**Kick-off: hotel delivery robot**

Hotels want room service, parcels and towels taken to guest rooms at night without sending staff. We will build a self-driving delivery robot that rides the guest lifts, finds the room and hands over the order. Volume: 1,000 a year.

**Cargo**
- Two orders a trip, 7.5 kg each: one up to 200 × 230 × 190 mm high, one up to 200 × 230 × 125 mm.
- A guest can reach only their own order. Access is powered and gives way to a caught hand.
- Spills must be easy to wash out.

**Getting about**
- 1.2 m/s on carpet and tile, fully loaded.
- Ramps of 1 in 12, holding there without power. Lift sills of 8 mm, from rest.
- It must drive through, and turn round in, the 600 mm gaps that housekeeping trolleys leave.
- No taller than 1,100 mm; no more than 70 kg empty, so that two people can lift it.

**Safety**
- Stop within 1 m of stairs or low obstacles.
- An emergency stop halts it within 1.5 s, even if its computer hangs.
- Doors and stop control survive a 150 N push or pull.
- Empty, it should not tip under a steady push of a fifth of its weight, 900 mm up.

**Power**
- 8 hours on a charge.
- It uses the hotels' existing docks: two contacts, one above the other, 82 and 110 mm above the floor, 29.4 V, 5 A.

**Cost and making**
- Factory cost: €3,000 or less.
- We build service robots in small series. Assembly is by hand, on one shift. Every mould must pay for itself within three years' production, so a part that can do without one should.

**Design reasoning**

**What the corridor and the guest ask**

I take 60 kg for the robot, so 75 kg loaded. A 1 in 12 ramp pulls back with 75 × 9.81 × 0.083 = 61 N. Halting in 1 s on the level takes 75 × 1.2 = 90 N. Going downhill, halting in 1.4 s takes 64 + 61 = 125 N. A guest's hand adds 150 N at a door or the stop pad.

**Decisions**

1. **A round base, 512 mm over its bumper strips.** In a 600 mm gap that leaves 44 mm a side for steering error. A square that turns in the same circle is only 362 mm across, less than the 370 mm wheel track.

2. **Two driven wheels on the middle axis, four castors.** The robot turns within its own outline. With the axle 150 mm behind the middle, the front would sweep a radius of about 406 mm and jam in the gap.

3. **Direct-drive hub motors.** Each gives 5 N m rated. On 140 mm tyres the pair pushes 2 × 5 / 0.07 = 143 N, enough for the downhill stop. The ramp needs 2.1 N m a wheel, and each spring-applied brake holds 5 N m. Separate gearmotors and belts would add parts and bench time, so the cost aim decides against them.

4. **75 mm castors.** If the front pair carries half of what the tyres leave, 173 N, an 8 mm sill needs about 136 N of push. A 50 mm castor would need 186 N, above the motors' rated push.

5. **Sprung drive wheels.** Six rigid contacts would let a drive wheel hang at a sill. Each wheel sits on a milled carrier that slides 15 mm up and down on two 12 mm rods. Two springs of about 3.8 N/mm, squeezed 20 mm, add 152 N to roughly 43 N of wheel and carrier: 195 N on each tyre. At a friction of 0.5 the pair grips with 195 N. With both wheels 15 mm down it is still 81 N, above the ramp's 61 N. An anti-roll bar joins the carriers, so the whole track resists a sideways push.

6. **Two bays, one above the other.** Side by side, each would be about 155 mm wide, too narrow for a 200 mm order. Stacked, they are at least 300 mm wide behind the door's shaft and at least 214 and 144 mm high. A loose tray in each lifts out for washing.

7. **Doors that come out, then move aside.** A plain hinged door would reach about 250 mm beyond the base; this one reaches about 130 mm. Each hangs on a two-armed crank of 150 mm radius and is steered by a 180 mm guide link. The 3.5 N m worm motor gives 23 N at the crank pin; the seal takes 10 N. The stroke of 110° takes 2.3 s. A worm cannot be driven backwards, so a tolerance ring slips at 4 N m, or 27 N at that pin. A latch holds the shut crank: 150 N at the pin puts 150 × 150 / 114 = 197 N on it, against its 500 N.

8. **Steel low, aluminium high.** The base is a stack of 6, 4 and 4 mm steel plates on hexagon pillars. Above it stand four 15 mm aluminium posts, which carry two 2 mm steel shelves and a 3 mm aluminium head deck; the head deck alone saves about 1.7 kg at the top against steel. The shells carry no cargo and come off for service.

9. **Short of the tipping target.** A fifth of the empty weight is 118 N. With the rear castors swung inward, the robot tips backward at 589 × 125 / 900 = 82 N, and I estimate 54 N with the springs' give. Reaching 118 N means moving those castors at least 55 mm back, where they sweep a 584 mm circle. That leaves 8 mm a side in the 600 mm gap, so I keep the gap and report the shortfall. Fixed skids near the rim, front and rear, must catch the lean; their height above sills and ramps has to be worked out, and whether they then hold 118 N from every side.

10. **Seeing and stopping.** A lidar looks through a slit 316 to 338 mm up. A depth camera tilted 32° watches the floor from 0.45 to 3 m ahead. Braking from full speed takes 0.6 m, and 0.85 m with reaction time. The stop switch feeds two quick-stop inputs of the wheel driver, so halting does not depend on the computer.

11. **Battery.** Ten cells of 3.5 Ah in parallel give 25.2 V × 35 Ah = 882 Wh, against a guessed 80 W × 8 h = 640 Wh. Worn to four fifths, that is still 706 Wh; the 66 Wh to spare covers the drop in the charging diode, which leaves the pack just short of full. Eight cells of 3.2 Ah would give 645 Wh, with no reserve for either. The pack slides out at the rear.

**Making, at 1,000 a year**

- *Injection moulded:* skirts, service cover, shells, doors, liners, cap, pods, poster frame, stop pad and curved windows. They need compound shapes and a painted or coloured surface, and are drafted along the pull. Waist lenses and pod windows each serve both sides from one mould.
- *Laser cut, and bent where needed:* decks, brackets, links, battery parts and flat panes. Pivot holes are reamed in jigs. Both bay jambs are hot-bent ABS sheet, which saves two moulds.
- *Sawn bar:* pillars, deck spacers and posts, with tapped ends.
- *Milled or turned:* wheel carriers, rods, pins and clutch hubs, where fits matter.
- *Welded:* the door cranks, reamed afterwards so that their bores line up.
- *Vacuum formed:* spill trays.
- *Others:* the anti-roll bar is bent from rod, the springs are coiled, and the circuit boards are etched and reflowed.
- *Bought:* hub motors, castors, door motors, latches, battery, computers, sensors, screen, switches, bushes and screws.

**Cables**

Battery and motor leads stay in the base. Motor leads have a bow for the wheel travel. Two trunks climb the rear spines, outside the lidar's view. No cable crosses a door joint.

**Assembly and service**

1. Castors, rods and pillars go on the bottom plate; then the two wheel carriers, joined by their bar, and the springs.
2. Battery tray, power board and fan; then the top plate with computer, driver and lidar.
3. Front skirt, cargo deck and posts.
4. Each bay deck with its motor and latch, then its door, pinned to its links on the bench; then the head deck.
5. Liners slide in from the rear; spines, stop switch and rear skirt follow.
6. Shells, top, poster frame, battery and service cover.

For service, the rear cover pulls off to reach the battery. The poster frame comes off to reach the trunks and the latches' release cables.

**Against the brief**

- Order sizes: met. The open door leaves about 250 mm of width.
- 7.5 kg a bay: to be tested. I estimate 0.7 mm left between the loaded floor and the door's foot pin.
- Separate access: two latched doors allow it; the software that checks the guest is not part of this design, so it is to be tested.
- Caught hand: to be tested. The right edge moves less than the crank pin, so it pushes harder than 27 N. Its greatest force over the stroke has to be worked out first; if that can hurt, the clutch must slip sooner.
- Spills: met for what lands in the lift-out trays, about half a litre each. The floor beside them slopes to the door, so a lip there has to be worked out.
- 1.2 m/s: met on tile: it takes 164 rpm, and 150 W at 5 N m allows 286; carpet, with its higher drag, is to be tested.
- Ramp and holding: met by the sums above.
- 8 mm sill from rest: not shown. The drive wheels need a friction of √(70² − 62²) / 62 = 0.52, more than the 0.5 assumed, and up to 6.3 N m each, within their 9 N m peak. They need grippier or larger tyres, then a test.
- 600 mm gap: met, at 512 mm.
- Height: met, about 988 mm.
- Mass: 60 kg is an estimate from the parts' volumes; to be weighed.
- Stop within 1 m: 0.85 m by calculation, to be tested. The drop sensors guard only turning and docking, which the controller limits to 0.25 m/s. The emergency stop, at 1.2 / 1.4 = 0.86 m/s², serves them too: it halts the robot in 36 mm, where 0.3 m/s would take over 50 mm.
- Emergency stop: set to 1.4 s, like the brake timer; to be tested, above all down the ramp, where such a stop acts like a tilt of 9.7° and I estimate tipping at 12°. A stop in 1 s would act like 11.6°. The computer brakes as gently down ramps, and drives at no more than 1.0 m/s there: with reaction time it then stops in 0.58 + 0.21 = 0.79 m.
- 150 N: missed at the upper door; the lower door and the stop control are to be tested. The stop bracket sees 81 MPa. The upper door's head is the weak spot: one estimate gives 17 MPa at 150 N, a harsher one reaches the plastic's lasting limit of 21 MPa at 51 N. So the head must be strengthened until it takes 150 N by the harsher estimate too.
- Tipping: missed.
- 8 hours: not shown. At 80 W a new pack lasts 882 / 80 = 11 hours and one worn to four fifths 706 / 80 = 8.8 hours. But the units' ratings add up to about 58 W and the lifted brakes to 24 W, before wheel motors and converter losses. The average over a night's trips must be worked out, then measured.
- Dock: met for height, with contacts at 82 and 110 mm, and for supply: the pack is full at 7 × 4.2 = 29.4 V, and the charging diode's drop leaves it just short of that. Reach is open: the contacts lie 1.5 mm behind the bumper's face, and the buyer must say how far the dock's own stand out.
- €3,000, and each mould's payback: not costed. Hub motors, shared moulds and sheet parts serve it, but a priced parts list and mould prices must settle both before release.
- One more trade-off: the bumper stands only 1 mm proud. It reports a touch but does not cushion it. Soft foam must back it, yet let the contacts reach the dock; its thickness, to be tested, comes off the 44 mm a side.

**It can still topple or bruise**

The model that follows lacks the skids, bumper foam, stronger door head, tyres that climb the sill and lips against spills. All of them hold up its release.

design.py (build123d, millimetres) builds the pieces and their assembly, and ends with product, the parts list, where each made piece names the folder of its shop programs. Its other words: bodies: what moves as one, the first standing still; joins: how the copies of a body hold; joints: a tree, each at 0 in the pose drawn; stops: copies that meet at the end of a range; loops: pins that close a linkage; rolls: how it runs on the floor; springs: their two ends; cables: drawn only; order: each copy with the way it comes from, and how far; show: about six seconds of the product at work; along: threaded on before the wire is fixed; carries: the load of its use; yearly: how many are made in a year; spec: the ratings, loads, sizes and flows of such a product; drives: what moves each axis; tools: tool points with their payload; harnesses: wires and cables with their ends, holds and runs, cut to length. Part 1 of 5:

FILE: design.py
"""Hotel delivery robot: a round differential-drive base, two cargo bays with powered plug doors, and a touchscreen top.

Shells and decks are built about the point of the floor under the robot's axis; the doors face -y.
"""

import functools
import math

from build123d import *


SIDES = (-1, 1)
UP, DOWN, FRONT, BACK, RIGHT, LEFT = (0, 0, 1), (0, 0, -1), (0, -1, 0), (0, 1, 0), (1, 0, 0), (-1, 0, 0)
ON_FLOOR = (Align.CENTER, Align.CENTER, Align.MIN)
CUT, KEEP = Mode.SUBTRACT, Mode.INTERSECT
CLEAR = {3: 3.4, 4: 4.5, 5: 5.5, 6: 6.6}  # ISO 273 medium clearance holes
COUNTERSINK = 9  # for ISO 10642 M4
DRAFT = math.tan(math.radians(1))
LEAD_IN, SHEET_LEAD_IN = 0.5, 0.3
SEAM = 0.3  # half of the gap between two shells


def pairs(*points):
    """Each point on the left and on the right."""
    return [(side * point[0], *point[1:]) for point in points for side in SIDES]


# Base shells
BASE_R, BASE_WALL = 255, 3
SKIRT_Z, CREASE_Z, BASE_TOP = 40, 258, 358
SHOULDER_R, BASE_TOP_R = 246, 232  # at the slit's floor, and under the body
LIP_R, LIP_H = 225, 4
SLIT_Z, SLIT_H, SLIT_END, LEDGE_R = 316, 22, 58, 236
BUMPER_Z, BUMPER_H, BUMPER_SUNK = 57, 17, 1
LUG_W, LUG_T, LUG_SEAT, LUG_WASHER = 22, 3, 7, (12, 1)
SKIRT_LUG, UPPER_LUG, SHOULDER_LUG = (152, 170), (152, 152), (140, 160)
COVER_W, COVER_H, COVER_Z, COVER_R = 290, 178, 211, 16
COVER_PEGS = pairs((126, 146), (126, 246))
COVER_EAR_Y, PEG_D, PEG_HOLE = 198, 8, 12
FINGER_X, FINGER_W, FINGER_H = -95, 30, 18  # a notch by which the cover is peeled off, one corner at a time
DOCK_WINDOW_W, DOCK_WINDOW_H, DOCK_Z = 96, 30, 174
SWITCH_Z, SWITCH_D, SWITCH_Y = 143, 19, BASE_R - 2
CONTACT_W, CONTACT_H, CONTACT_T, CONTACT_Y, CONTACT_SCREW_X, CONTACT_THREAD = 36, 12, 12, 242.5, 10, 7
CONTACT_ZS = (82, 110)
CONTACT_HOLE_XS, TERMINAL_D, TERMINAL_L = (-CONTACT_SCREW_X, 0, CONTACT_SCREW_X), 7, 6  # the middle screw clamps the lead on metal only
BUMPER_LEAD_X = 40
FLOOR_LIGHT_Z, FLOOR_LIGHT_T, FLOOR_LIGHT_H = 38, 6, 16

# Body shells. Rows: height, half width, depth in front, depth behind, and how square the section is
BODY_ROWS = [(350, 232, 232, 232, 0), (430, 217, 217, 219, 0.27), (510, 202, 206, 209, 0.56), (590, 190, 198, 203, 0.8),
             *[(z, 185, 195, 200, 0.9) for z in range(670, 1000, 80)]]
WAIST_ROW = BODY_ROWS[-1]
HALF_W, FRONT_Y = WAIST_ROW[1], -WAIST_ROW[2]
FRONT_POWER, REAR_POWER = 8, 6  # of the superellipse
BODY_WALL, BODY_Z = 3.5, BASE_TOP + 1.8  # the gap over the base takes the tolerances of frame and shells
BAND_Z, BAND_H, BAND_PROUD, BAND_SEAT, BAND_END_X = 672, 22, 1, 1.5, 142
STRIP_H, STRIP_T, STRIP_SUNK = 10, 2, 4
STRIP_LEAD_Y = -50
OVAL_W, OVAL_H, OVAL_T, OVAL_Y, EYE_D = 84, 33, 3, FRONT_Y - 0.2, 20
CAMERA_D, CAMERA_L, CAMERA_TUBE_D, OVAL_TUBE, CAMERA_HOLE = 14, 22, 18, 12, 18
DOOR_HALF, DOOR_GAP, DOOR_R = 163, 1.5, 10
LOWER_SILL, LOWER_HEAD, UPPER_SILL, UPPER_HEAD = 388, 655, 689, 886
ARCH_LOW, ARCH_HIGH = 880, 897
NOTCH_TOP_HALF, NOTCH_FOOT_HALF, NOTCH_Z = 66, 52, 885
HATCH_HALF, HATCH_LOW = 132, 468  # service opening behind the poster frame
SHELL_LUG_X, SHELL_LUG_YS = 160, (-115, 50)
TAB_Y, TAB_W, TAB_H, TAB_SCREW_X, TAB_WASHER, SHELF_Z = -180.5, 60, 31, 20, (9, 0.8), 366  # each deck's tab holds both shells at their front seam
PAN_LEFT, PAN_RIGHT, PAN_MARGIN, PAN_DEEP, PAN_WALL = -148, 102, 27, 12, 2

# Top cap. Rows: y, height on the middle line, fall at the rim
ROOF_ROWS = [(-210, 907, 0), (-180, 918, 3), (-150, 928, 5), (-120, 937, 6), (-90, 945, 7), (-60, 953, 8), (-30, 961, 8.5), (0, 969, 9),
             (30, 977, 9), (60, 984, 9), (90, 987, 13), (120, 987, 14), (150, 984, 12), (180, 979, 8), (210, 973, 3)]
CAP_WALL, CAP_RIM = 2.5, 7
SCREEN_Y, SCREEN_Z, SCREEN_TILT = -21, 964, 15
SCREEN_W, SCREEN_L, SCREEN_GLASS, SCREEN_LEDGE, SCREEN_DEEP = 220, 136, 2, 9, 22
SCREEN = Plane(Location((0, SCREEN_Y, SCREEN_Z), (SCREEN_TILT, 0, 0)))
DISPLAY = (176, 108)
SCREEN_PORTS = {"antenna": -85, "base": -55, "front camera": -25, "sky camera": 5, "board": 35, "speaker": 70}
SKY_Y, SKY_Z, SKY_D, SKY_TUBE = 118, 982, 60, 14
GRILLE_X, GRILLE_Y, GRILLE_PITCH, GRILLE_HOLE = 116, 116, 10, 4
MICROPHONE = (-80, 170)
CAP_PANEL, CAP_PANEL_SIZE, PANEL_SUNK = (146, -20), (50, 44), 0.6
SPEAKER_Z, SPEAKER_W, SPEAKER_PITCH = 966, 66, 54
CAP_PEGS, CAP_PROPS, PROP_D = pairs((100, -150)), pairs((70, -104), (135, 50)), 18
CAP_SCREW_Z = 940

# Pods. Rows: x, half width, top on the middle line
POD_X, POD_Y, POD_Z, POD_WALL = 185.5, -6, 835, 2
POD_ROWS = [(POD_X, 61, 935), (188, 60, 934), (192, 53, 927), (219, 48, 884), (222, 43, 873)]
POD_COVE, POD_BROW = (189.2, 55.8, 930.5), (221.2, 46.3, 879)  # the middle rows of its two blends
POD_SLOPE = math.tan(math.radians(15))
POD_LENS_HALF, POD_LENS_LOW, POD_LENS_HIGH = 40, 894, 914
POD_WINDOW_X, POD_WINDOW_W, POD_WINDOW_Z, POD_WINDOW_H = 208, 15, 830, 60
POD_BOARD, POD_BOARD_Z, POD_PLUG_Z, POD_SCREW_PITCH, INSERT_D, INSERT_L = (60, 100), 860, 843, 46, 4, 6
POD_SCREW_ZS = [POD_PLUG_Z + side * POD_SCREW_PITCH / 2 for side in SIDES]
POD_LINING, RANGER, RANGER_Z = 1.5, (18, 10, 4), 847

# Poster frame and stop pad
FRAME_HALF, FRAME_LOW, FRAME_HIGH, FRAME_WALL = 137, 455, 965, 2.5
FRAME_Y, FRAME_LEAN = 224, 3
FRAME_FACE = Plane(Location((0, FRAME_Y, (FRAME_LOW + FRAME_HIGH) / 2), (FRAME_LEAN - 90, 0, 0)))
PANE_W, PANE_H, PANE_T, PANE_DROP, PANE_SUNK = 252, 464, 2, 9, 3
FRAME_SCREW_Y, FRAME_SCREW_ZS = 203, (482, 770)
STOP_W, STOP_LOW, STOP_HIGH, STOP_Y, STOP_SEAT_LOW = 70, 363, 441, 245, 314
SEAT_PANEL, SEAT_BLEND = (52, 26), [(90, 211, BASE_TOP - 0.2), (64, 237, 304)]  # where the cushion's flanks run into the base, above and below
STOP_Z, STOP_PANEL_Y, STOP_HOLE, STOP_STEM, STOP_TRAVEL = 398, 205, 22.3, 10, 4  # IEC 60947-5-1 panel hole
STOP_DEEP, STOP_SOCKET_Y, STOP_PIN_Y = STOP_Y - STOP_PANEL_Y - STOP_TRAVEL, 230, 236  # pressed home, the pad's rim lies on its bracket
STOP_PIN, POST_PIN = (4, 14), (3, 14)  # ISO 2338

# Chassis
PLATE_R, BOTTOM_Z, BOTTOM_T, PILLAR_H, TOP_T, SPACER_H, CARGO_T, CARGO_R = 242, 100, 6, 164, 4, 66, 4, 232
FLOOR_Z = BOTTOM_Z + BOTTOM_T
TOP_Z = FLOOR_Z + PILLAR_H
TOP_FACE = TOP_Z + TOP_T
CARGO_Z = TOP_FACE + SPACER_H
CARGO_FACE = CARGO_Z + CARGO_T
PILLAR_AF, END_THREAD = 14, 16
PILLARS = pairs((122, -165), (192, -96), (175, 130))
SPACERS = pairs((100, -35), (195, 55), (120, 130))
TRUNK_X, TRUNK_Y, TRUNK_HOLE = 40, 182, 30
BASE_TIE_X, BASE_TIE_YS, LIDAR_TIE_X, LIDAR_TIE_YS, TIE_BRIDGE = 114, (0, -100), 30, (10, -50), 8
DRIVE_TIE = (BASE_TIE_X, 100)
SERVICE_HALF, SERVICE_Y = 104, 30  # the top plate is open over the power board
MOTOR_SLOT_Y, MOTOR_SLOT_W, MOTOR_SLOT_L = -132, 64, 66
CLIP_X, CLIP_Y, CLIP_BORE, CLIP_REACH = 16, -82, 7, 11

# Wheels and suspension
WHEEL_D, WHEEL_W, RIM_R, TRACK, AXLE_D, AXLE_FLATS, AXLE_SLOT = 140, 45, 56, 370, 16, 14, 16.2
AXLE_Z = WHEEL_D / 2
BRAKE_D, BRAKE_L = 80, 28
ROD_X, ROD_Y, ROD_D, SPIGOT_D, SPIGOT_L, SPIGOT_PLAY, ROD_THREAD = 142, 40, 12, 10, 3.5, 0.03, 19
ROD_FLATS, ROD_FLAT_Z, ROD_FLAT_L = 10, 132, 8
RODS = pairs((ROD_X, -ROD_Y), (ROD_X, ROD_Y))
CARRIER_T, CARRIER_L, CARRIER_LEG, CARRIER_LOW, CARRIER_HIGH, CAP_T, CAP_PITCH, CLAMP_GAP = 30, 112, 44, 54, 130, 8, 30, 0.5
BALL_BUSH_D, BALL_BUSH_L, BUSH_FLOOR, BUSH_SPACER_D, BUSH_SPACER_WALL = 21, 30, 3, 20, 2
BUSH_SEAT_L = CARRIER_HIGH - CARRIER_LOW - BUSH_FLOOR
BUSH_SPACER_L = BUSH_SEAT_L - 2 * BALL_BUSH_L
TRAVEL, BUMP_D, BUMP_BORE, BUMP_RING_H = 15, 18, 11.6, 3
WASHER_Z, WASHER_T = AXLE_Z + CARRIER_HIGH, 3
SPRING_Z = WASHER_Z + WASHER_T
SPRING_D, SPRING_WIRE, SPRING_COILS, SPRING_FITTED, SPRING_FREE = 26, 2.5, 8, TOP_Z - SPRING_Z, 87  # 195 N on each tyre
BUMP_SLEEVE_H = SPRING_FITTED - TRAVEL
BAR_D, BAR_Y, BAR_ARM, BAR_ARM_X, BAR_END_X, BAR_BEND_R = 12, -100, 102, 107, 150, 18
BEARING_X, BEARING_T, BEARING_L, BEARING_H, BEARING_PITCH = 80, 15, 48, 12, 30
BAR_Z, BAR_END_Z, ROLLER_SLOT_L = FLOOR_Z + BEARING_H, 128, 19
BEARING_SCREWS = pairs(*[(BEARING_X, BAR_Y + side * BEARING_PITCH / 2) for side in SIDES])
SLIDE_BUSH = (12, 14, 15, 20)  # bore, outside, length, flange
ROLLER_SLOT_W = SLIDE_BUSH[1] + 0.1
CASTORS = pairs((70, -167), (100, 150))  # the front pair stands as far forward as it can swivel inside the skirt
CASTOR_D, CASTOR_W, CASTOR_TRAIL, CASTOR_PLATE, CASTOR_PITCH = 75, 25, 25, (67, 77, 3), (52, 62)
CASTOR_HOLES = [(x + i * CASTOR_PITCH[0] / 2, y + k * CASTOR_PITCH[1] / 2) for x, y in CASTORS for i in SIDES for k in SIDES]

# Units in the base
BATTERY, BATTERY_Y, TRAY_T, TRAY_H, TRAY_HALF = (180, 240, 89), 65, 1.5, 25, 84  # the pack slides out by the service cover
BATTERY_Z = FLOOR_Z + TRAY_H
SHEET_T, STOP_BRACKET_T = 2, 3
CLINCH_NUTS = {3: (4.2, 6.3, 1.5), 4: (5.4, 7.9, 2)}  # hole, body across, body high
CLINCH_STANDOFFS = {3: (4.2, 10), 4: (7.1, 7)}  # hole, length
STRAP_YS, STRAP_W, STRAP_SCREW_X, STRAP_Z = (88, 178), 25, 105, FLOOR_Z + TRAY_T
STRAP_H = BATTERY_Z + BATTERY[2] + 1 - STRAP_Z
STRAP_SCREWS, TRAY_SCREWS = pairs(*[(STRAP_SCREW_X, y) for y in STRAP_YS]), pairs((93, -40))
GATE_W, GATE_H, GATE_FOOT, GATE_SCREW, PAD_W, PAD_T = 130, 58, 21, (45, 13), 25, 2
GATE_Y = BATTERY[1] / 2 + PAD_T
GATE_SCREWS = pairs(*[(GATE_SCREW[0], BATTERY_Y + side * (GATE_Y + GATE_SCREW[1])) for side in SIDES])
COMPUTER, COMPUTER_Y, COMPUTER_PITCH = (150, 120, 46), -52, (166, 80)
COMPUTER_SCREWS = pairs(*[(COMPUTER_PITCH[0] / 2, COMPUTER_Y + side * COMPUTER_PITCH[1] / 2) for side in SIDES])
COMPUTER_PORTS = {"screen": (-60, 16, 14), "depth": (-38, 16, 8), "lidar": (-14, 16, 14), "bus": (24, 10, 6), "power": (62, 12, 10)}  # x, width, height
PORT_Z = 28
DRIVER, DRIVER_Y, DRIVER_PITCH = (150, 97, 31), -168, (138, 60)
DRIVER_SCREWS = pairs(*[(DRIVER_PITCH[0] / 2, DRIVER_Y + side * DRIVER_PITCH[1] / 2) for side in SIDES])
DRIVER_MOTOR_PORT, DRIVER_PORT_X, DRIVER_PORT_Y = (CLIP_X, 10), 52, 20
LIDAR_Y, LIDAR_W, LIDAR_BASE_H, LIDAR_HEAD_D, LIDAR_H, LIDAR_PITCH = -180, 60, 22, 50, 48, 44
SEAT_H, SEAT_SCREW_X, LIDAR_PORT_X, LIDAR_PORT_Z = 16, 82, 12, 11
LIDAR_Z = TOP_FACE + SEAT_H
SLIT_TRAY_T, SLIT_STANDOFF_H = 2.5, 40
SLIT_STANDOFFS = pairs((125, -140), (205, -45))
BAFFLE = [(40, -105), (240, 68)]
POWER_BOARD, POWER_BOARD_Y, POWER_BOARD_PITCH = (200, 110), sum(STRAP_YS) / 2, (160, STRAP_YS[1] - STRAP_YS[0])
DOOR_BOARD, DOOR_BOARD_Y, DOOR_BOARD_PITCH = (150, 84), 108, (140, 74)
BOARD_T, BOARD_R, BOARD_HOLE, BOARD_STANDOFF_H = 1.6, 3, 3.2, 10
FAN_Y, FAN_W, FAN_H, FAN_PITCH, GUARD_T = -203, 60, 25, 50, 2
# The drop sensors guard turning and docking, at 0.25 m/s at most; the rear pair looks down outside the circles that the castors sweep
DROP_SENSOR, DROP_SENSORS, DROP_PITCH = (20, 14, 10), pairs((90, -213), (75, 219)), 30
DOCK_SENSOR, DOCK_SENSOR_Y, DOCK_SENSOR_PITCH = (90, 22, 8), 238, 116

# Upper frame
POST_W, POST_X, POST_Y, POST_H, POST_PIN_OFF, POST_PIN_OUT = 15, 168, 85, 544, 4.5, 3.5
POST_PIN_DEEP, POST_PIN_HOLE = POST_PIN[1] - POST_PIN_OUT + 1, 3.2
POSTS = pairs((POST_X, -POST_Y), (POST_X, POST_Y))
POST_PINS = [(x + POST_PIN_OFF, y + POST_PIN_OFF) for x, y in POSTS]
HEAD_Z, HEAD_T = CARGO_FACE + POST_H, 3
HEAD_FACE = HEAD_Z + HEAD_T
SILLS, HEADS = (LOWER_SILL, UPPER_SILL), (LOWER_HEAD, UPPER_HEAD)
DECK_HALF, DECK_SCREW_UP, DECK_FLANGE_YS = POST_X - POST_W / 2, 13, (-158, 100)
LINER_HALF, LINER_BACK, LINER_WALL, LINER_R, LINK_SLOT, SEAL_T = 158, 165, 3, 14, 19, 3.4
NICHE_X, NICHE_Y = 110, -130  # the corner of each bay in which its crank shaft stands
LINER_DRAFT = math.tan(math.radians(0.75))
BAY_FLOOR = LINK_SLOT + LINER_WALL - (FRONT_Y + 10) * LINER_DRAFT  # above the sill, on the robot's axis
LINER_SCREW_X, LINER_SCREW_ZS = 94, ((450, 595), (740, 835))
SPILL_Y, SPILL_R, SPILL_W, SPILL_L, SPILL_H, SPILL_RIM, SPILL_SHEET, SPILL_WALL = 12, 20, 230, 260, 12, 6, 1.5, 1.4
RAIL_X, RAIL_FRONT, RAIL_BACK, RAIL_SCREW_YS, RAIL_SCREW_OFF = 100, -68, 150, (-60, 125), 11
FLOOR_REST_X, FLOOR_REST_W = -77, 30  # a tab of the deck under the liner's front edge keeps the loaded floor off the door's foot pin
SPINE_X, SPINE_Y, SPINE_W, SPINE_TIE_X, SPINE_TIE_ZS = 82, 175, 44, 70, range(460, 861, 100)
SPINE_FEET = pairs((SPINE_X - 10, SPINE_Y + 13), (SPINE_X + 10, SPINE_Y + 13))
SPINE_HEAD_SCREW_Z = HEAD_FACE + 15
# The depth camera watches the floor for stairs and low obstacles from 0.45 to 3 m ahead; a stop from 1.2 m/s takes 0.85 m
DEPTH_CAMERA, DEPTH_CAMERA_PITCH, DEPTH_CAMERA_TILT, DEPTH_CAMERA_FEET = (60, 16, 17), 40, 32, pairs((20, -147))
DEPTH_CAMERA_AT = Plane(Location((0, -179, 902), (DEPTH_CAMERA_TILT, 0, 0)))
NOTCH_SCREWS = pairs((44, -174))
ANTENNA, ANTENNA_SIZE = (-120, -85), (28, 90, 14)
LEAD_NOTCH_X, LEAD_NOTCH_W = 148, 64
SIDE_TIE, DOOR_TIE, DEPTH_TIE = Vector(120, -20), Vector(100, 15), (-40, -40)

# Door linkage
CRANK_AT, CRANK_TIP, GUIDE_AT, GUIDE_TIP = Vector(125, -147), Vector(-24, -165), Vector(85, -115), Vector(-95, -120)
DOOR_SWING = 110
LINK_W, LINK_T, LINK_UP, LINK_DOWN, HUB_D = 18, 6, 6, 6.5, 30  # up from the sill, down from the head
CRANK_SHAFT_D, CRANK_SHAFT_UP, SHAFT_BORE_L, WELD_GAP = 18, 0.5, 15, 0.2
CLUTCH_HUB_D, CLUTCH_HUB_L, CLUTCH_D, CLUTCH_L, CLUTCH_UP, CLUTCH_GRIP = 12, 12, 13.5, 10, 1, 0.08
PIVOT_BUSH, TOP_BUSH, FOOT_BUSH = (6, 8, 6, 12), (6, 8, 4, 12), (18, 20, 6, 26)  # bore, outside, length, flange
DOWEL_L, DOWEL_OUT = 16, 4.5
PIN_D, PIN_HEAD_D, PIN_HEAD_H = 5.96, 10, 1.5
CLIP_GROOVE_D, CLIP_T, CLIP_D = 5, 0.7, 11  # DIN 6799
END_PLAY, GROOVE_W, PIN_TIP = 0.3, 0.8, 1.5
HINGE_T, HINGE_H, HINGE_SCREW, HINGE_HOLE = 2, 13, 6.5, 3.6
HINGE_UP, HINGE_DOWN = LINK_UP + LINK_T + 1, LINK_DOWN + LINK_T + 1 + END_PLAY
FOOT_SCREW_XS, HEAD_SCREW_XS = range(-51, 22, 24), range(-112, -3, 36)
LOWER_FOOT_Y, UPPER_FOOT_Y, HEAD_BRACKET_Y = -207, -181, -178
PIVOT_PLATE_DOWN, PIVOT_SPACERS = 5, [(78, -92), (150, -96), (152, -147)]
PIVOT_SPACER_M = 4  # both threads, major diameter
PIVOT_SPACER_PITCH = 0.7  # thread pitch
PIVOT_SPACER_L = 30  # length of the hexagon, the height that it gives
PIVOT_SPACER_STUD = 8  # stud length
PIVOT_SPACER_AF = 7  # width across flats
PIVOT_SPACER_DEPTH = 8  # female thread depth
PIN_GRIP = SHEET_T + LINK_DOWN - PIVOT_PLATE_DOWN + LINK_T + END_PLAY
GEARBOX, GEARBOX_END, GEARBOX_PITCH, SHAFT_D, SHAFT_FLAT = (40, 58, 33), 18, (30, 48), 8, 3
GEARBOX_HOLES = [(i * GEARBOX_PITCH[0] / 2, GEARBOX[1] / 2 - GEARBOX_END + k * GEARBOX_PITCH[1] / 2) for i in SIDES for k in SIDES]
DOOR_MOTOR_L, GEARBOX_THREAD = 106, 6
END_SWITCHES, END_SWITCH_SCREW, END_SWITCH_W = [(60, -155), (99, -126)], 24, 5
FOOT_PLATE, FOOT_PLATE_T, STOP_PEG, STOP_PEG_R, TAIL_W = (44, 62), 5, (8, 12), 33, 12
STOP_PEG_AT = (CRANK_TIP - CRANK_AT).normalized().rotate(Axis.Z, -math.degrees(math.asin((LINK_W + STOP_PEG[0]) / 2 / STOP_PEG_R))) * STOP_PEG_R
LOCK, LOCK_AT, LOCK_HOLES = (40, 26, 16), Vector(4, -133), [(-35, 19), (-5, 19)]  # from the middle of the face that the bolt leaves
BOLT_W, BOLT_THROW, BOLT_PLAY, HOOK_W, HOOK_BARB = 8, 10, 0.4, 10, 8


# ---------------------------------------------------------------- features

def along(at, way):
    return Plane(origin=at, z_dir=way).location


def across_y(y):
    """A sketch plane at y, with x to the right and z up."""
    return Plane.XZ.offset(-y)


def across_x(x):
    """A sketch plane at x, with y to the right and z up."""
    return Plane.YZ.offset(x)


def grid(pitch, at=(0, 0)):
    return [(at[0] + i * pitch[0] / 2, at[1] + k * pitch[1] / 2) for k in SIDES for i in SIDES]


def slab(xs, ys, zs, mode=Mode.ADD):
    with Locations(tuple(sum(span) / 2 for span in (xs, ys, zs))):
        Box(*(abs(span[1] - span[0]) for span in (xs, ys, zs)), mode=mode)


def boss(at, way, d, length, taper=0.0, mode=Mode.ADD):
    """A round boss that starts with d and gains taper on its radius for each millimetre."""
    with Locations(along(at, way)):
        if taper:
            Cone(d / 2, d / 2 + taper * length, length, align=ON_FLOOR, mode=mode)
        else:
            Cylinder(d / 2, length, align=ON_FLOOR, mode=mode)


def bore(at, way, d, depth, taper=0.0):
    boss(at, way, d, depth, taper, CUT)


def holes(points, d):
    with Locations(*points):
        Circle(d / 2, mode=CUT)


def tie_bridges(points, turn):
    """Two slots for a cable tie; the bundle runs along them."""
    with Locations(*[Location(point, turn) for point in points]):
        with GridLocations(0, TIE_BRIDGE, 1, 2):
            SlotOverall(10, 3, mode=CUT)


COARSE = {3: 0.5, 4: 0.7, 5: 0.8, 6: 1, 12: 1.75}  # ISO 261


def drilled_depth(d, thread):
    return thread + 3 * COARSE[d]


def tapped(at, way, d, thread):
    """A blind thread with its deeper core hole."""
    bore(at, way, d, thread)
    bore(at, way, d - COARSE[d], drilled_depth(d, thread))


def pin_hole(at, way, d, depth):
    """A blind reamed hole with the drill's point."""
    bore(at, way, d, depth)
    bore(Vector(at) + Vector(way) * depth, way, d, 0.28 * d, -1.66)


def rounded(plane, at, w, h, r):
    with BuildSketch(plane) as outline:
        with Locations(at):
            RectangleRounded(w, h, r) if r else Rectangle(w, h)
    return outline.sketch


def drafted(plane, at, w, h, r, depth, taper=DRAFT, mode=Mode.ADD):
    """A rounded rectangle carried depth along the plane's normal, gaining taper on each side for each millimetre."""
    gain = abs(depth) * taper
    return loft([rounded(plane, at, w, h, r), rounded(plane.offset(depth), at, w + 2 * gain, h + 2 * gain, r and r + gain)], ruled=True, mode=mode)


def turned(points, mode=Mode.ADD):
    with BuildSketch(Plane.XZ) as profile:
        Polygon(*points, align=None)
    revolve(profile.sketch, Axis.Z, mode=mode)


def bent(plane, points, t, width):
    """A strip of sheet with bends of inner radius t, along its middle line, to both sides of the plane."""
    line = [Vector(point) for point in points]
    ways = [(b - a).normalized() for a, b in zip(line, line[1:])]
    normals = [Vector(-way.Y, way.X) for way in ways]
    shifts = [shift * t / 2 for shift in (normals[0], *((a + b) / (1 + a.dot(b)) for a, b in zip(normals, normals[1:])), normals[-1])]
    with BuildSketch(plane) as section:
        Polygon(*[p - s for p, s in zip(line, shifts)], *[p + s for p, s in zip(line, shifts)][::-1], align=None)
        for corner, shift, a, b in zip(line[1:], shifts[1:], ways, ways[1:]):
            inward = shift * math.copysign(1, a.cross(b).Z)
            fillet(section.vertices().sort_by_distance(corner + inward)[0], t)
            fillet(section.vertices().sort_by_distance(corner - inward)[0], 2 * t)
    extrude(section.sketch, amount=width / 2, both=True)


def moulded_lug(at, outward, up, slotted=True):
    """A lug round an M4 screw, with draft, that reaches outward to the shell."""
    with BuildPart() as lug:
        loft([rounded(across_x(x), (0, LUG_T / 2), LUG_W + 4 * DRAFT * x, LUG_T + 1.2 * DRAFT * (x - LUG_SEAT / 2), 0) for x in (-LUG_SEAT, 66)], ruled=True)
        if slotted:
            with BuildSketch():
                Circle(CLEAR[4] / 2)
                Polygon((0, -CLEAR[4] / 2), (0, CLEAR[4] / 2), (-9, 2.5), (-9, -2.5), align=None)
            extrude(amount=2 * LUG_T, both=True, mode=CUT)
    return Plane(origin=at, x_dir=outward, z_dir=up).location * lug.part


# ---------------------------------------------------------------- base shells

@functools.cache
def base_form(inset=0.0):
    """The solid drum of the base, inset from its outside, and run on past both ends."""
    step = BASE_TOP - inset
    with BuildPart() as form:
        with BuildSketch(Plane.XZ):
            with BuildLine():
                shoulder = ThreePointArc((BASE_R - inset, CREASE_Z), (SHOULDER_R - inset, SLIT_Z), (BASE_TOP_R - 0.7 * inset, step - 1))
                Polyline(shoulder @ 1, (LIP_R - 0.8 * inset, step + 0.7), (LIP_R - 0.8 * inset, 420), (0, 420), (0, -20), (BASE_R - inset, -20), shoulder @ 0)
            make_face()
        revolve(axis=Axis.Z)
    return form.part


@functools.cache
def base_wall():
    low, high, floor = BUMPER_Z - BUMPER_H / 2, BUMPER_Z + BUMPER_H / 2, BASE_R - BUMPER_SUNK
    with BuildPart() as wall:
        add(base_form())
        add(base_form(BASE_WALL), mode=CUT)
        turned([(0, SKIRT_Z - 1), (BASE_R - 15, SKIRT_Z - 1), (BASE_R + 15, SKIRT_Z + 1), (BASE_R + 15, BASE_TOP + LIP_H - 2), (LIP_R - 10, BASE_TOP + LIP_H), (0, BASE_TOP + LIP_H)], KEEP)
        turned([(floor, low), (BASE_R + 1, low - 1), (BASE_R + 1, high + 1), (floor, high)], CUT)  # bed of the bumper strip
    return wall.part


def lugs(place, side):
    return pairs((place[0], side * place[1]))


def skirt_lugs(side):
    """Seat and screw side of each lug. All four screws lie between the plates, where a hand reaches them with the robot standing."""
    return [((x, y, z), up) for place, z, up in ((SKIRT_LUG, FLOOR_Z, UP), (UPPER_LUG, TOP_Z, DOWN)) for x, y in lugs(place, side)]


SHOULDER_LUGS = [((x, y, CARGO_FACE), UP) for x, y in lugs(SHOULDER_LUG, -1)]


def base_lugs(seats):
    for at, up in seats:
        add(moulded_lug(at, (0, math.copysign(1, at[1]), 0), up, slotted=False) & base_form(BASE_WALL / 2))


def drilled_lugs(moulding, seats):
    with BuildPart() as shell:
        add(moulding)
        for at, up in seats:
            bore(Vector(at) - Vector(up), up, CLEAR[4], LUG_T + 2)
    return shell.part


def front_skirt_moulding():
    with BuildPart() as skirt:
        add(base_wall())
        turned([(LEDGE_R, SLIT_Z - 2), (SHOULDER_R - 1, SLIT_Z - 3), (SHOULDER_R - 2, SLIT_Z + 2), (LEDGE_R, SLIT_Z + 2)])  # sill of the lidar slit
        turned([(0, SLIT_Z + 1), (LEDGE_R - 6, SLIT_Z + 1), (BASE_R + 5, SLIT_Z - 1.5), (BASE_R + 5, 400), (0, 400)], CUT)
        slab((-300, 300), (-SEAM, 300), (0, 400), CUT)
        base_lugs(skirt_lugs(-1))
        bore((BUMPER_LEAD_X, -BASE_R + 10, BUMPER_Z), FRONT, 9, 15)
    return skirt.part


def make_front_skirt():
    return drilled_lugs(front_skirt_moulding(), skirt_lugs(-1))


def shoulder_moulding():
    top = SLIT_Z + SLIT_H
    with BuildPart() as shoulder:
        add(base_wall())
        turned([(0, 0), (BASE_R + 5, 0), (BASE_R + 5, top + 2), (LEDGE_R - 6, top - 1), (0, top - 1)], CUT)
        slab((-300, 300), (-SEAM, 300), (0, 400), CUT)
        base_lugs(SHOULDER_LUGS)
    return shoulder.part


def make_front_shoulder():
    return drilled_lugs(shoulder_moulding(), SHOULDER_LUGS)


def slit_ends():
    """The round ends of the lidar slit, behind the side seams."""
    centre = SLIT_END - SLIT_H / 2
    with BuildPart() as ends:
        with BuildSketch(Plane.YZ):
            with BuildLine():
                end = ThreePointArc((centre, SLIT_Z + 0.5), (SLIT_END, SLIT_Z + SLIT_H / 2), (centre, SLIT_Z + SLIT_H - 0.5))
                Polyline(end @ 1, (-centre, SLIT_Z + SLIT_H + 0.5), (-centre, SLIT_Z - 0.5), end @ 0)
            make_face()
        extrude(amount=BASE_R + 60, both=True)
    return ends.part


def cover_outline(grow, taper=DRAFT):
    with BuildPart() as prism:
        drafted(across_y(COVER_EAR_Y + BASE_WALL), (0, COVER_Z), COVER_W + 2 * grow, COVER_H + 2 * grow, COVER_R + grow, -80, taper)
    return prism.part


STOP_SEAT_Z = (STOP_SEAT_LOW + BASE_TOP) / 2 - 1


def stop_seat(inset):
    """The white cushion under the stop pad, whose flanks flare out into the base."""
    (wide, *top), (narrow, *low) = SEAT_BLEND
    rise = Vector(0, *top) - Vector(0, *low)
    with BuildPart() as seat:
        with BuildSketch(Plane((0, low[0] - inset, low[1]), RIGHT, Vector(RIGHT).cross(rise))) as root:
            high = rise.length * (1 - inset / rise.Z)
            Polygon((inset - narrow, inset), (narrow - inset, inset), (wide - inset, high), (inset - wide, high), align=None)
            fillet(root.vertices(), 6 - inset)
        loft([root.sketch, rounded(across_y(STOP_Y + 3 - inset), (0, STOP_SEAT_Z), STOP_W - inset / 2, BASE_TOP - STOP_SEAT_LOW - 2 * inset, 6 - inset)], ruled=True)
    return seat.part


def rear_skirt_moulding():
    with BuildPart() as sill:  # the sill of the lidar slit runs on to its round ends
        drafted(across_y(0), (0, SLIT_Z - 0.5), 2 * BASE_R, 3.4, 0, -2 * SLIT_END, 0.6 * DRAFT)
        drafted(across_y(-1), (0, SLIT_Z), 2 * LEDGE_R + 1, 60, 0, -BASE_R, -DRAFT, CUT)
        add(base_form(BASE_WALL / 2), mode=KEEP)
    with BuildPart() as skirt:
        add(base_wall())
        add(sill.part)
        slab((-300, 300), (-300, SEAM), (0, 400), CUT)
        add(slit_ends(), mode=CUT)
        add(stop_seat(0) - base_form(BASE_WALL / 2))
        add(stop_seat(BASE_WALL), mode=CUT)
        extrude(rounded(across_y(STOP_Y + 3), (0, STOP_SEAT_Z), *SEAT_PANEL, 4), amount=PANEL_SUNK, mode=CUT)
        add((cover_outline(2.5, 2 * DRAFT) & base_form(1)) - base_form(2 * BASE_WALL))  # ledge behind the service cover
        for x, z in COVER_PEGS:  # ears for the cover's grommets
            drafted(across_y(COVER_EAR_Y), (x + math.copysign(2, x), z), 26, 22, 2, -9.5)
        base_lugs(skirt_lugs(1))
        add(cover_outline(0) - base_form(BASE_WALL + 0.1), mode=CUT)
        add(cover_outline(-7), mode=CUT)
        for x, z in COVER_PEGS:
            bore((x, COVER_EAR_Y, z), BACK, PEG_HOLE, 4)
        for z in CONTACT_ZS:  # pockets of the charging contacts
            drafted(across_y(CONTACT_Y - 2.5), (0, z), CONTACT_W + 5, CONTACT_H + 5, 2, CONTACT_Y - BASE_R - 0.5)
            drafted(across_y(CONTACT_Y), (0, z), CONTACT_W + 0.6, CONTACT_H + 0.4, 0, -15, mode=CUT)
            for side in SIDES:
                bore((side * CONTACT_SCREW_X, CONTACT_Y, z), FRONT, CLEAR[4], 3)
            bore((0, CONTACT_Y, z), FRONT, TERMINAL_D + 1, 3)
        bore((-BUMPER_LEAD_X, BASE_R - 10, BUMPER_Z), BACK, 9, 15)
    return skirt.part


def make_rear_skirt():
    return drilled_lugs(rear_skirt_moulding(), skirt_lugs(1))


def dock_outline(grow):
    with BuildPart() as prism:
        drafted(across_y(240), (0, DOCK_Z), DOCK_WINDOW_W + 2 * grow, DOCK_WINDOW_H + 2 * grow, 5 + grow, -20)
    return prism.part


def screw_boss(at, way, length, form):
    """A boss for a 2.9 mm thread-forming screw, from its face to the wall."""
    with BuildPart() as post:
        boss(at, way, 6.2, length, DRAFT)
        pilot(at, way, length)
    add(post.part & form)


def pilot(at, way, depth):
    bore(at, way, 2.35, depth, -DRAFT / 3)


def make_service_cover():
    with BuildPart() as pegs:
        for x, z in COVER_PEGS:
            boss((x, COVER_EAR_Y - 5, z), BACK, PEG_D, 40, DRAFT / 2)
            bore((x, COVER_EAR_Y - 5, z), BACK, PEG_D - 3, 40, -DRAFT / 2)
    with BuildPart() as cover:
        add(cover_outline(-0.6))
        add(base_form(), mode=KEEP)
        add(base_form(BASE_WALL), mode=CUT)
        add(pegs.part & base_form(1))
        add(dock_outline(0) - base_form(1.5), mode=CUT)
        add(dock_outline(-3), mode=CUT)
        boss((0, SWITCH_Y - BASE_WALL, SWITCH_Z), BACK, SWITCH_D + 9, BASE_WALL, DRAFT)  # sunk seat of the main switch
        bore((0, SWITCH_Y, SWITCH_Z), BACK, SWITCH_D + 4, BASE_WALL, DRAFT)
        bore((0, BASE_R, SWITCH_Z), FRONT, SWITCH_D + 0.2, 6)
        drafted(across_y(COVER_EAR_Y), (FINGER_X, COVER_Z - COVER_H / 2), FINGER_W, 2 * FINGER_H, 8, -60, mode=CUT)
        for side in SIDES:
            screw_boss((side * DOCK_SENSOR_PITCH / 2, DOCK_SENSOR_Y, DOCK_Z), BACK, 15, base_form(1))
            pilot((side * DOCK_SENSOR_PITCH / 2, DOCK_SENSOR_Y, DOCK_Z), BACK, 8.2)
    return cover.part


def make_dock_window():
    with BuildPart() as window:
        add(dock_outline(-0.2))
        add(base_form(), mode=KEEP)
        add(base_form(1.5), mode=CUT)
    return window.part


def behind_baffle(z, back):
    with BuildSketch(Plane.XY.offset(z)) as outline:
        Polygon(*[(-x, y + back) for x, y in BAFFLE[::-1]], *[(x, y + back) for x, y in BAFFLE], (240, 300), (-240, 300), align=None)
    return outline.sketch


def make_slit_tray():
    """Floor and back wall of the lidar slit; the wall leaves the lidar 270 degrees."""
    low, high = TOP_FACE + SLIT_STANDOFF_H, CARGO_Z - 0.5
    with BuildPart() as tray:
        boss((0, 0, low), UP, 2 * LEDGE_R, SLIT_TRAY_T)
        loft([behind_baffle(low, 0), behind_baffle(high, 0.5)], ruled=True)
        loft([behind_baffle(low - 1, 3.5), behind_baffle(high + 1, 3)], ruled=True, mode=CUT)
        boss((0, 0, low), UP, 2 * LEDGE_R - 1.2, high - low, -0.08, KEEP)
        bore((0, LIDAR_Y, low), UP, LIDAR_HEAD_D + 4, SLIT_TRAY_T, DRAFT)
        for x, y in SLIT_STANDOFFS:
            bore((x, y, low), UP, CLEAR[4], SLIT_TRAY_T)
    return tray.part


# ---------------------------------------------------------------- body shells

def plan_point(row, angle, inset):
    _, half, front, rear, square = row

    def point(turn):
        c, s = math.cos(turn), math.sin(turn)
        power = FRONT_POWER if s < 0 else REAR_POWER
        swell = 1 - square + square * (abs(c) ** power + abs(s) ** power) ** (-1 / power)
        return Vector(half * swell * c, (front if s < 0 else rear) * swell * s)

    turn = math.radians(angle)
    way = (point(turn + 0.001) - point(turn - 0.001)).normalized()
    return point(turn) + Vector(-way.Y, way.X) * inset


def plan(z, inset, row=WAIST_ROW):
    """The body's outline at a height: between a circle and a crowned square."""
    with BuildSketch(Plane.XY.offset(z)) as outline:
        with BuildLine():
            add(Edge.make_spline([plan_point(row, 180 + 7.5 * k, inset) for k in range(48)], periodic=True, parameters=list(range(49))))
        make_face()
    return outline.sketch


@functools.cache
def skin(inset=0.0):
    """The solid body from base to top, inset from its outside."""
    with BuildPart() as body:
        loft([plan(row[0], inset, row) for row in BODY_ROWS])
    return body.part


def waist_form(*steps):
    """A solid on the waist's outline, the same above and below the light band. Steps: distance from its middle, inset."""
    rows = sorted({(BAND_Z + side * rise, inset) for rise, inset in steps for side in SIDES})
    with BuildPart() as form:
        loft([plan(z, inset) for z, inset in rows], ruled=True)
    return form.part


def waist_ring(*steps):
    """All that lies outside waist_form on the right side."""
    rise = max(steps)[0] - 0.05
    with BuildPart() as ring:
        slab((-60, 260), (-260, 260), (BAND_Z - rise, BAND_Z + rise))
        add(waist_form(*steps), mode=CUT)
    return ring.part


@functools.cache
def roof_form():
    with BuildPart() as form:
        for y, z, fall in ROOF_ROWS:
            with BuildSketch(across_y(y)):
                with BuildLine():
                    crown = Edge.make_spline([Vector(x, z - fall * abs(x / HALF_W) ** 3) for x in range(-210, 211, 35)], parameters=list(range(13)))
                    add(crown)
                    Polyline(crown @ 1, (210, 1100), (-210, 1100), crown @ 0)
                make_face()
        loft()
    return form.part


def above_roof(down):
    """All that lies above the cap's top face, lowered by down."""
    return Pos(0, 0, -down) * roof_form()


def door_outline(points, radius):
    """A prism through the front of the body, from the right half of its outline; the outer corners are round."""
    with BuildPart() as prism:
        with BuildSketch(across_y(-120)) as outline:
            Polygon(*points, *[(-x, z) for x, z in points[::-1] if x], align=None)
            fillet([corner for corner in outline.vertices() if abs(corner.X) > DOOR_HALF - 5], radius)
        extrude(amount=180)
    return prism.part


def lower_opening(gap=0.0):
    x, lean = DOOR_HALF - gap, 0.9
    return door_outline([(0, LOWER_SILL + gap - lean), (x, LOWER_SILL + gap + lean), (x, LOWER_HEAD - gap - lean), (0, LOWER_HEAD - gap + lean)], DOOR_R - gap)


def upper_opening(gap=0.0):
    x, lean = DOOR_HALF - gap, 0.9
    arch = [(x, ARCH_LOW - gap), (110, ARCH_HIGH - 5 - gap), (NOTCH_TOP_HALF - 10, ARCH_HIGH - gap)]
    return door_outline([(0, UPPER_SILL + gap - lean), (x, UPPER_SILL + gap + lean), *arch], DOOR_R - gap)


def notch_outline(grow):
    with BuildPart() as prism:
        with BuildSketch(across_y(-165)):
            spread = 2 * NOTCH_TOP_HALF - NOTCH_FOOT_HALF + grow
            Polygon((-NOTCH_FOOT_HALF - grow, NOTCH_Z - grow), (NOTCH_FOOT_HALF + grow, NOTCH_Z - grow), (spread, NOTCH_Z + 42), (-spread, NOTCH_Z + 42), align=None)
        extrude(amount=135)
    return prism.part


def shell_openings():
    """The two doorways, the camera notch and hole, the service hatch and the stop pad's cut-out."""
    with BuildPart() as hatch:
        with BuildSketch(across_y(150)) as outline:
            Polygon((-50, HATCH_LOW - 2), (HATCH_HALF, HATCH_LOW), (HATCH_HALF, 1050), (-50, 1050), align=None)
            fillet(outline.vertices().group_by(Axis.X)[-1], 4)
        extrude(amount=-150)
    with BuildPart() as stop:
        with BuildSketch(across_y(180)) as outline:
            Polygon((-50, 300), (STOP_W / 2 + 2, 300), (STOP_W / 2 + 2, STOP_HIGH + 2), (-50, STOP_HIGH + 3), align=None)
            fillet(outline.vertices().group_by(Axis.X)[-1], 13)
        extrude(amount=-120)
    with BuildPart() as camera:
        boss((0, -170, BAND_Z), FRONT, CAMERA_TUBE_D + 0.6, 130)
    return [lower_opening(), upper_opening(), notch_outline(0.3), camera.part, hatch.part, stop.part]


def pod_outline(x, half, top, inset=0.0):
    """A U with a top that follows the slope of the cap."""
    half, top = half - inset, top - 1.6 * inset
    with BuildSketch(across_x(x)) as outline:
        with BuildLine():
            foot = ThreePointArc((POD_Y - half, POD_Z), (POD_Y, POD_Z - half), (POD_Y + half, POD_Z))
            Polyline(foot @ 1, (POD_Y + half, top + half * POD_SLOPE), (POD_Y - half, top - half * POD_SLOPE), foot @ 0)
        make_face()
        fillet(outline.vertices().sort_by(Axis.Y)[-2:], 5 - inset)
    return outline.sketch


def frame_side_x():
    """The inside of the poster frame's side wall, at its screws."""
    return FRAME_HALF - FRAME_WALL + (FRAME_Y + 20 - FRAME_SCREW_Y) * DRAFT


def level_rib(z, ys, xs, t):
    """A rib behind the front wall, which thickens outward by its draft."""
    loft([rounded(across_x(x), (sum(ys) / 2, z), ys[1] - ys[0], t + 1.1 * DRAFT * (x - xs[0]), 0) for x in xs], ruled=True)


@functools.cache
def shell_moulding():
    groove = waist_ring((STRIP_H / 2 + 0.3, STRIP_SUNK), (STRIP_H / 2 + 1.5, BAND_SEAT), (BAND_H / 2 + 0.1, BAND_SEAT), (BAND_H / 2 + 1.5, -2))
    backing = waist_ring((STRIP_H / 2 + 2.5, STRIP_SUNK + 2.5), (BAND_H / 2 + 4.5, BODY_WALL - 1))
    with BuildPart() as inside:
        for y in SHELL_LUG_YS:
            add(moulded_lug((SHELL_LUG_X, y, HEAD_FACE), RIGHT, UP))
        for side in SIDES:  # they make a channel of the rail between the doors, and bear on the upper deck's tab
            level_rib(BAND_Z + side * 3.6, (FRONT_Y, TAB_Y), (CAMERA_HOLE / 2 + 2, DOOR_HALF), 1.5)
        level_rib(SHELF_Z, (-BASE_R, TAB_Y + 10), (SEAM, DOOR_HALF + 10), 1.8)  # its slot takes the lower deck's tab
        drafted(across_x(TAB_W / 2 + 1), (TAB_Y + SHEET_T / 2, SHELF_Z), SHEET_T + 0.4, 10, 0, -TAB_W, mode=CUT)
        add(skin(BODY_WALL / 2), mode=KEEP)
    with BuildPart() as shell:
        add(skin())
        slab((SEAM, 300), (-300, 300), (BODY_Z, 1100), KEEP)
        loft([pod_outline(POD_X - 2.5, *POD_ROWS[0][1:], -0.3), pod_outline(*POD_ROWS[0])], ruled=True)  # flat seat of the pod
        for z in FRAME_SCREW_ZS:  # lugs for the poster frame
            drafted(across_x(frame_side_x()), (FRAME_SCREW_Y - 10, z), 30, 14, 4, -6)
        add(skin(BODY_WALL), mode=CUT)
        loft([pod_outline(POD_X - BODY_WALL - 3, *POD_ROWS[0][1:], 1), pod_outline(POD_X - BODY_WALL, *POD_ROWS[0][1:], 2.5)], ruled=True, mode=CUT)
        add(backing & skin(BODY_WALL / 2))
        slab((-100, SEAM), (-300, 300), (600, 750), CUT)
        for side in SIDES:  # pads that bear on the posts
            boss((POST_X + POST_W / 2, side * POST_Y, BAND_Z), RIGHT, 11, 2.2)
        add(inside.part)
        add(groove, mode=CUT)
        add(above_roof(CAP_RIM), mode=CUT)
        for opening in shell_openings():
            add(opening, mode=CUT)
        for z in POD_SCREW_ZS:
            bore((POD_X, POD_Y, z), LEFT, 3.2, 6)
        bore((POD_X, POD_Y, POD_PLUG_Z), LEFT, 24, 6, -DRAFT)
        bore((HALF_W, STRIP_LEAD_Y, BAND_Z), LEFT, 8, 3 * STRIP_SUNK)
        for z in FRAME_SCREW_ZS:
            boss((HATCH_HALF - 4, FRAME_SCREW_Y, z), RIGHT, 6.2, 5, DRAFT)
            pilot((frame_side_x(), FRAME_SCREW_Y, z), LEFT, 10)
    return shell.part


SHELL_SCREWS = pairs((TAB_SCREW_X, FRONT_Y + STRIP_SUNK + 0.1, BAND_Z))  # on the floor of the light's groove, under the oval window


@functools.cache
def make_right_shell():
    with BuildPart() as shell:
        add(shell_moulding())
        bore((TAB_SCREW_X, FRONT_Y, BAND_Z), BACK, CLEAR[4], 2 * STRIP_SUNK)
    return shell.part


def make_left_shell():
    with BuildPart() as shell:
        mirror(make_right_shell(), Plane.YZ)
    return shell.part


def door_screws(sill, head, foot_y):
    return [*[(x, foot_y, sill + HINGE_UP - HINGE_SCREW) for x in FOOT_SCREW_XS], *[(x, HEAD_BRACKET_Y, head - HINGE_DOWN + HINGE_SCREW) for x in HEAD_SCREW_XS]]


def door(outline, sill, head, foot_y):
    screws = door_screws(sill, head, foot_y)
    with BuildPart() as gussets:  # a rib ties each row of bosses, and the brackets bear on the gussets above and below each screw
        for (left, y, z), *_, (right, _, _) in (screws[:len(FOOT_SCREW_XS)], screws[len(FOOT_SCREW_XS):]):
            drafted(across_y(y - 1), ((left + right) / 2, z), right - left, 1.8, 0, 20, 0.6 * DRAFT)
        for x, y, z in screws:
            drafted(across_y(y), (x, z + math.copysign(3, (sill + head) / 2 - z)), 2, 14, 0, 20, 0.6 * DRAFT)
            bore((x, y, z), FRONT, 4, 20)
    with BuildPart() as ribs:  # they locate the pan
        for k in range(4):
            x = PAN_LEFT + 3.5 + k * (PAN_RIGHT - PAN_LEFT - 7) / 3
            drafted(across_y(-165), (x, (sill + head) / 2), 1.3, head - sill - 2 * (PAN_MARGIN + PAN_WALL + 0.5), 0, 65, 0.6 * DRAFT)
        add(skin(BODY_WALL / 2), mode=KEEP)
        add(skin(BODY_WALL + SEAL_T), mode=CUT)
    with BuildPart() as panel:
        add(outline)
        add(skin(), mode=KEEP)
        add(skin(BODY_WALL), mode=CUT)
        add(ribs.part)
        add(gussets.part & skin(BODY_WALL / 2))
        for at in screws:
            screw_boss(at, FRONT, 20, skin(BODY_WALL / 2))
            pilot(at, FRONT, 8.5)
    return panel.part


def make_lower_door():
    return door(lower_opening(DOOR_GAP), LOWER_SILL, LOWER_HEAD, LOWER_FOOT_Y)


def make_upper_door():
    return door(upper_opening(DOOR_GAP) - notch_outline(DOOR_GAP), UPPER_SILL, UPPER_HEAD, UPPER_FOOT_Y)


def pan_form(sill, head, inset):
    with BuildPart() as form:
        drafted(across_y(-150), ((PAN_LEFT + PAN_RIGHT) / 2, (sill + head) / 2), PAN_RIGHT - PAN_LEFT - 2 * inset, head - sill - 2 * (PAN_MARGIN + inset), 4 - inset, 100)
        add(Pos(0, PAN_DEEP - inset, 0) * skin(BODY_WALL), mode=CUT)
    return form.part


def door_pan(sill, head):
    """Solvent bonded behind the door, it makes a closed box of it that does not twist."""
    with BuildPart() as pan:
        add(pan_form(sill, head, 0))
        add(pan_form(sill, head, PAN_WALL), mode=CUT)
        add(skin(BODY_WALL), mode=KEEP)
    return pan.part


def make_lower_door_pan():
    return door_pan(LOWER_SILL, LOWER_HEAD)


def make_upper_door_pan():
    return door_pan(UPPER_SILL, UPPER_HEAD)


def make_notch_window():
    with BuildPart() as window:
        add(notch_outline(0))
        add(skin(), mode=KEEP)
        add(skin(BODY_WALL), mode=CUT)
        add(above_roof(CAP_RIM + 0.2), mode=CUT)
        for x, y in NOTCH_SCREWS:
            add(moulded_lug((x, y, HEAD_FACE), FRONT, UP) & skin(BODY_WALL / 2))
    return window.part

def waist_run(front_x, rear_x):
    """Keeps what lies between the oval window and the poster frame."""
    with BuildSketch(Plane.XY.offset(BAND_Z)) as reach:
        Polygon((front_x, -260), (260, -260), (260, 260), (rear_x, 260), (rear_x, 0), (front_x, 0), align=None)
    extrude(reach.sketch, amount=BAND_H, both=True, taper=1, mode=KEEP)


def make_waist_lens():
    with BuildPart() as lens:
        add(waist_form((0, -BAND_PROUD), (BAND_H / 2, 0.5 - BAND_PROUD)))
        add(waist_form((0, BAND_SEAT + 0.06), (BAND_H / 2 + 1, BAND_SEAT - 0.06)), mode=CUT)
        waist_run(OVAL_W / 2 + 0.2, BAND_END_X)
    return lens.part


def make_waist_strip():
    with BuildPart() as strip:
        add(waist_form((STRIP_H / 2, STRIP_SUNK - STRIP_T)))
        add(waist_form((STRIP_H, STRIP_SUNK)), mode=CUT)
        waist_run(OVAL_W / 2 + 2, BAND_END_X + 14)
    return strip.part


def make_oval_window():
    """It plugs into the deck's grommet by its camera, and covers the shells' two front screws."""
    half, end, crown = OVAL_W / 2, BAND_H / 2 - 3, OVAL_H / 2
    with BuildPart() as window:
        for rise, inset in ((0, 0), (OVAL_T, 1.5)):
            with BuildSketch(Plane.XY.offset(rise)):
                with BuildLine():
                    upper = ThreePointArc((inset - half, end - inset), (0, crown - inset), (half - inset, end - inset))
                    lower = ThreePointArc((inset - half, inset - end), (0, inset - crown), (half - inset, inset - end))
                    Line(upper @ 0, lower @ 0)
                    Line(upper @ 1, lower @ 1)
                make_face()
        loft(ruled=True)
        turned([(EYE_D / 2 - 2, OVAL_T), (EYE_D / 2, OVAL_T), (EYE_D / 2 - 0.6, OVAL_T + 0.6), (EYE_D / 2 - 1.4, OVAL_T + 0.6)])  # ring round the lens
        boss((0, 0, 0), DOWN, CAMERA_TUBE_D, OVAL_TUBE, -DRAFT)
        bore((0, 0, 0), DOWN, CAMERA_D + 0.06, OVAL_TUBE, DRAFT / 2)
    return window.part


def pod_form(inset=0.0):
    """The solid pod; inset, it is the room inside and runs on into the body."""
    rim, flange, root, shoulder, face, cove, brow = [(x - inset * (x > 210), half, top + inset * (x > 210)) for x, half, top in (*POD_ROWS, POD_COVE, POD_BROW)]
    foot = [[(POD_X - 4, 57, 931), root]] if inset else [[rim, flange], [flange, cove, root]]
    with BuildPart() as form:
        for rows in (*foot, [root, shoulder], [shoulder, brow, face]):
            loft([pod_outline(*row, inset) for row in rows], ruled=len(rows) == 2)
    return form.part


def pod_window_outline(side):
    with BuildPart() as prism:
        drafted(across_y(POD_Y + side * 20), (POD_WINDOW_X, POD_WINDOW_Z), POD_WINDOW_W - 1, POD_WINDOW_H - 1, 4, -side * 100)
    return prism.part


@functools.cache
def pod_cup():
    """The pod before its two side windows."""
    rise = POD_LENS_HALF * POD_SLOPE
    with BuildPart() as bosses:
        for z in POD_SCREW_ZS:
            at = (POD_X + BOARD_T, POD_Y, z)
            boss(at, RIGHT, INSERT_D + 4.4, 40, 0.6 * DRAFT)
            bore(at, RIGHT, INSERT_D + 0.03, 40, -0.6 * DRAFT)
    with BuildPart() as pod:
        add(pod_form())
        add(pod_form(POD_WALL), mode=CUT)
        with BuildSketch(across_x(POD_ROWS[2][0])):
            Polygon((POD_Y - POD_LENS_HALF, POD_LENS_LOW - rise), (POD_Y + POD_LENS_HALF, POD_LENS_LOW + rise),
                    (POD_Y + POD_LENS_HALF, POD_LENS_HIGH + rise), (POD_Y - POD_LENS_HALF, POD_LENS_HIGH - rise), align=None)
        extrude(amount=40, taper=-1, mode=CUT)
        add(bosses.part & pod_form(POD_WALL / 2))
    return pod.part


@functools.cache
def make_right_pod():
    with BuildPart() as pod:
        add(pod_cup())
        for side in SIDES:
            add(pod_window_outline(side), mode=CUT)
    return pod.part


def make_left_pod():
    with BuildPart() as pod:
        mirror(make_right_pod(), Plane.YZ)
    return pod.part


def make_pod_window():
    """A dark U that lines the pod behind both of its side windows."""
    with BuildPart() as window:
        add(pod_form(POD_WALL + 0.1))
        with BuildSketch(Plane.XZ):
            Polygon((197, 770), (216.5, 770), (216.5, 862), (197, 863), align=None)
        extrude(amount=80, both=True, mode=KEEP)
        (near, wide, _), (far, narrow, _) = POD_ROWS[2:4]
        loft([pod_outline(near, wide, 920, POD_WALL + POD_LINING), pod_outline(far - POD_WALL, narrow, 920, POD_WALL + POD_LINING)], ruled=True, mode=CUT)
    return window.part


def ranger_plane(side, way):
    """The inside of a pod's window, fore (way -1) or aft; +z points into the pod."""
    (near, wide, _), (far, narrow, _) = POD_ROWS[2:4]
    lean = (wide - narrow) / (far - POD_WALL - near)
    half = wide - POD_WALL - POD_LINING - lean * (POD_WINDOW_X - near)
    return Plane(origin=(side * POD_WINDOW_X, POD_Y + way * half, RANGER_Z), x_dir=UP, z_dir=(-side * lean, -way, 0))


def pod_lens_plane():
    """The inside of the right pod's sloping brow, behind the middle of its opening."""
    (near, _, high), (far, _, low) = POD_ROWS[2:4]
    start, end = Vector(near, POD_Y, high - 1.6 * POD_WALL), Vector(far - POD_WALL, POD_Y, low - 0.6 * POD_WALL)
    middle = start + (end - start) * (((POD_LENS_LOW + POD_LENS_HIGH) / 2 - start.Z) / (end.Z - start.Z))
    lengthwise = Vector(0, 1, POD_SLOPE)
    return Plane(origin=middle, x_dir=lengthwise, z_dir=(end - start).cross(lengthwise))


def make_pod_lens():
    half, high, skew = POD_LENS_HALF + 3, 14, 3
    with BuildPart() as lens:
        with BuildSketch():
            Polygon((-half - skew, -high), (half - skew, -high), (half + skew, high), (skew - half, high), align=None)
        extrude(amount=PANE_T / 2, both=True)
    return lens.part


def frame_form(inset):
    """The solid poster frame, with the recess for its pane; inset, it is the room inside."""
    with BuildPart() as form:
        drafted(across_y(FRAME_Y + 20), (0, FRAME_FACE.origin.Z), 2 * (FRAME_HALF - inset), FRAME_HIGH - FRAME_LOW - 2 * inset, 5 - inset, 130)
        split(bisect_by=FRAME_FACE.offset(-inset), keep=Keep.BOTTOM)
        drafted(FRAME_FACE.offset(-PANE_SUNK - inset), (0, PANE_DROP), PANE_W + 1 + 2 * inset, PANE_H + 1 + 2 * inset, 2 + inset, 10, 0.1, CUT)
    return form.part


@functools.cache
def frame_moulding():
    with BuildPart() as frame:
        add(frame_form(0))
        add(frame_form(FRAME_WALL), mode=CUT)
        add(Pos(0, SEAM, 0) * skin(), mode=CUT)
    return frame.part


def make_poster_frame():
    with BuildPart() as frame:
        add(frame_moulding())
        for z in FRAME_SCREW_ZS:
            bore((-200, FRAME_SCREW_Y, z), RIGHT, CLEAR[3], 400)
    return frame.part


def make_poster_pane():
    with BuildPart() as pane:
        extrude(rounded(Plane.XY, (0, 0), PANE_W, PANE_H, 2), amount=PANE_T)
    return pane.part


def stop_pad_form(inset):
    with BuildPart() as form:
        drafted(across_y(STOP_Y - inset), (0, (STOP_LOW + STOP_HIGH) / 2), STOP_W - 2 * inset, STOP_HIGH - STOP_LOW - 1 - 2 * inset, 12 - inset, STOP_DEEP)
        fillet(form.edges().group_by(Axis.Y)[-1], 6 - inset)
    return form.part
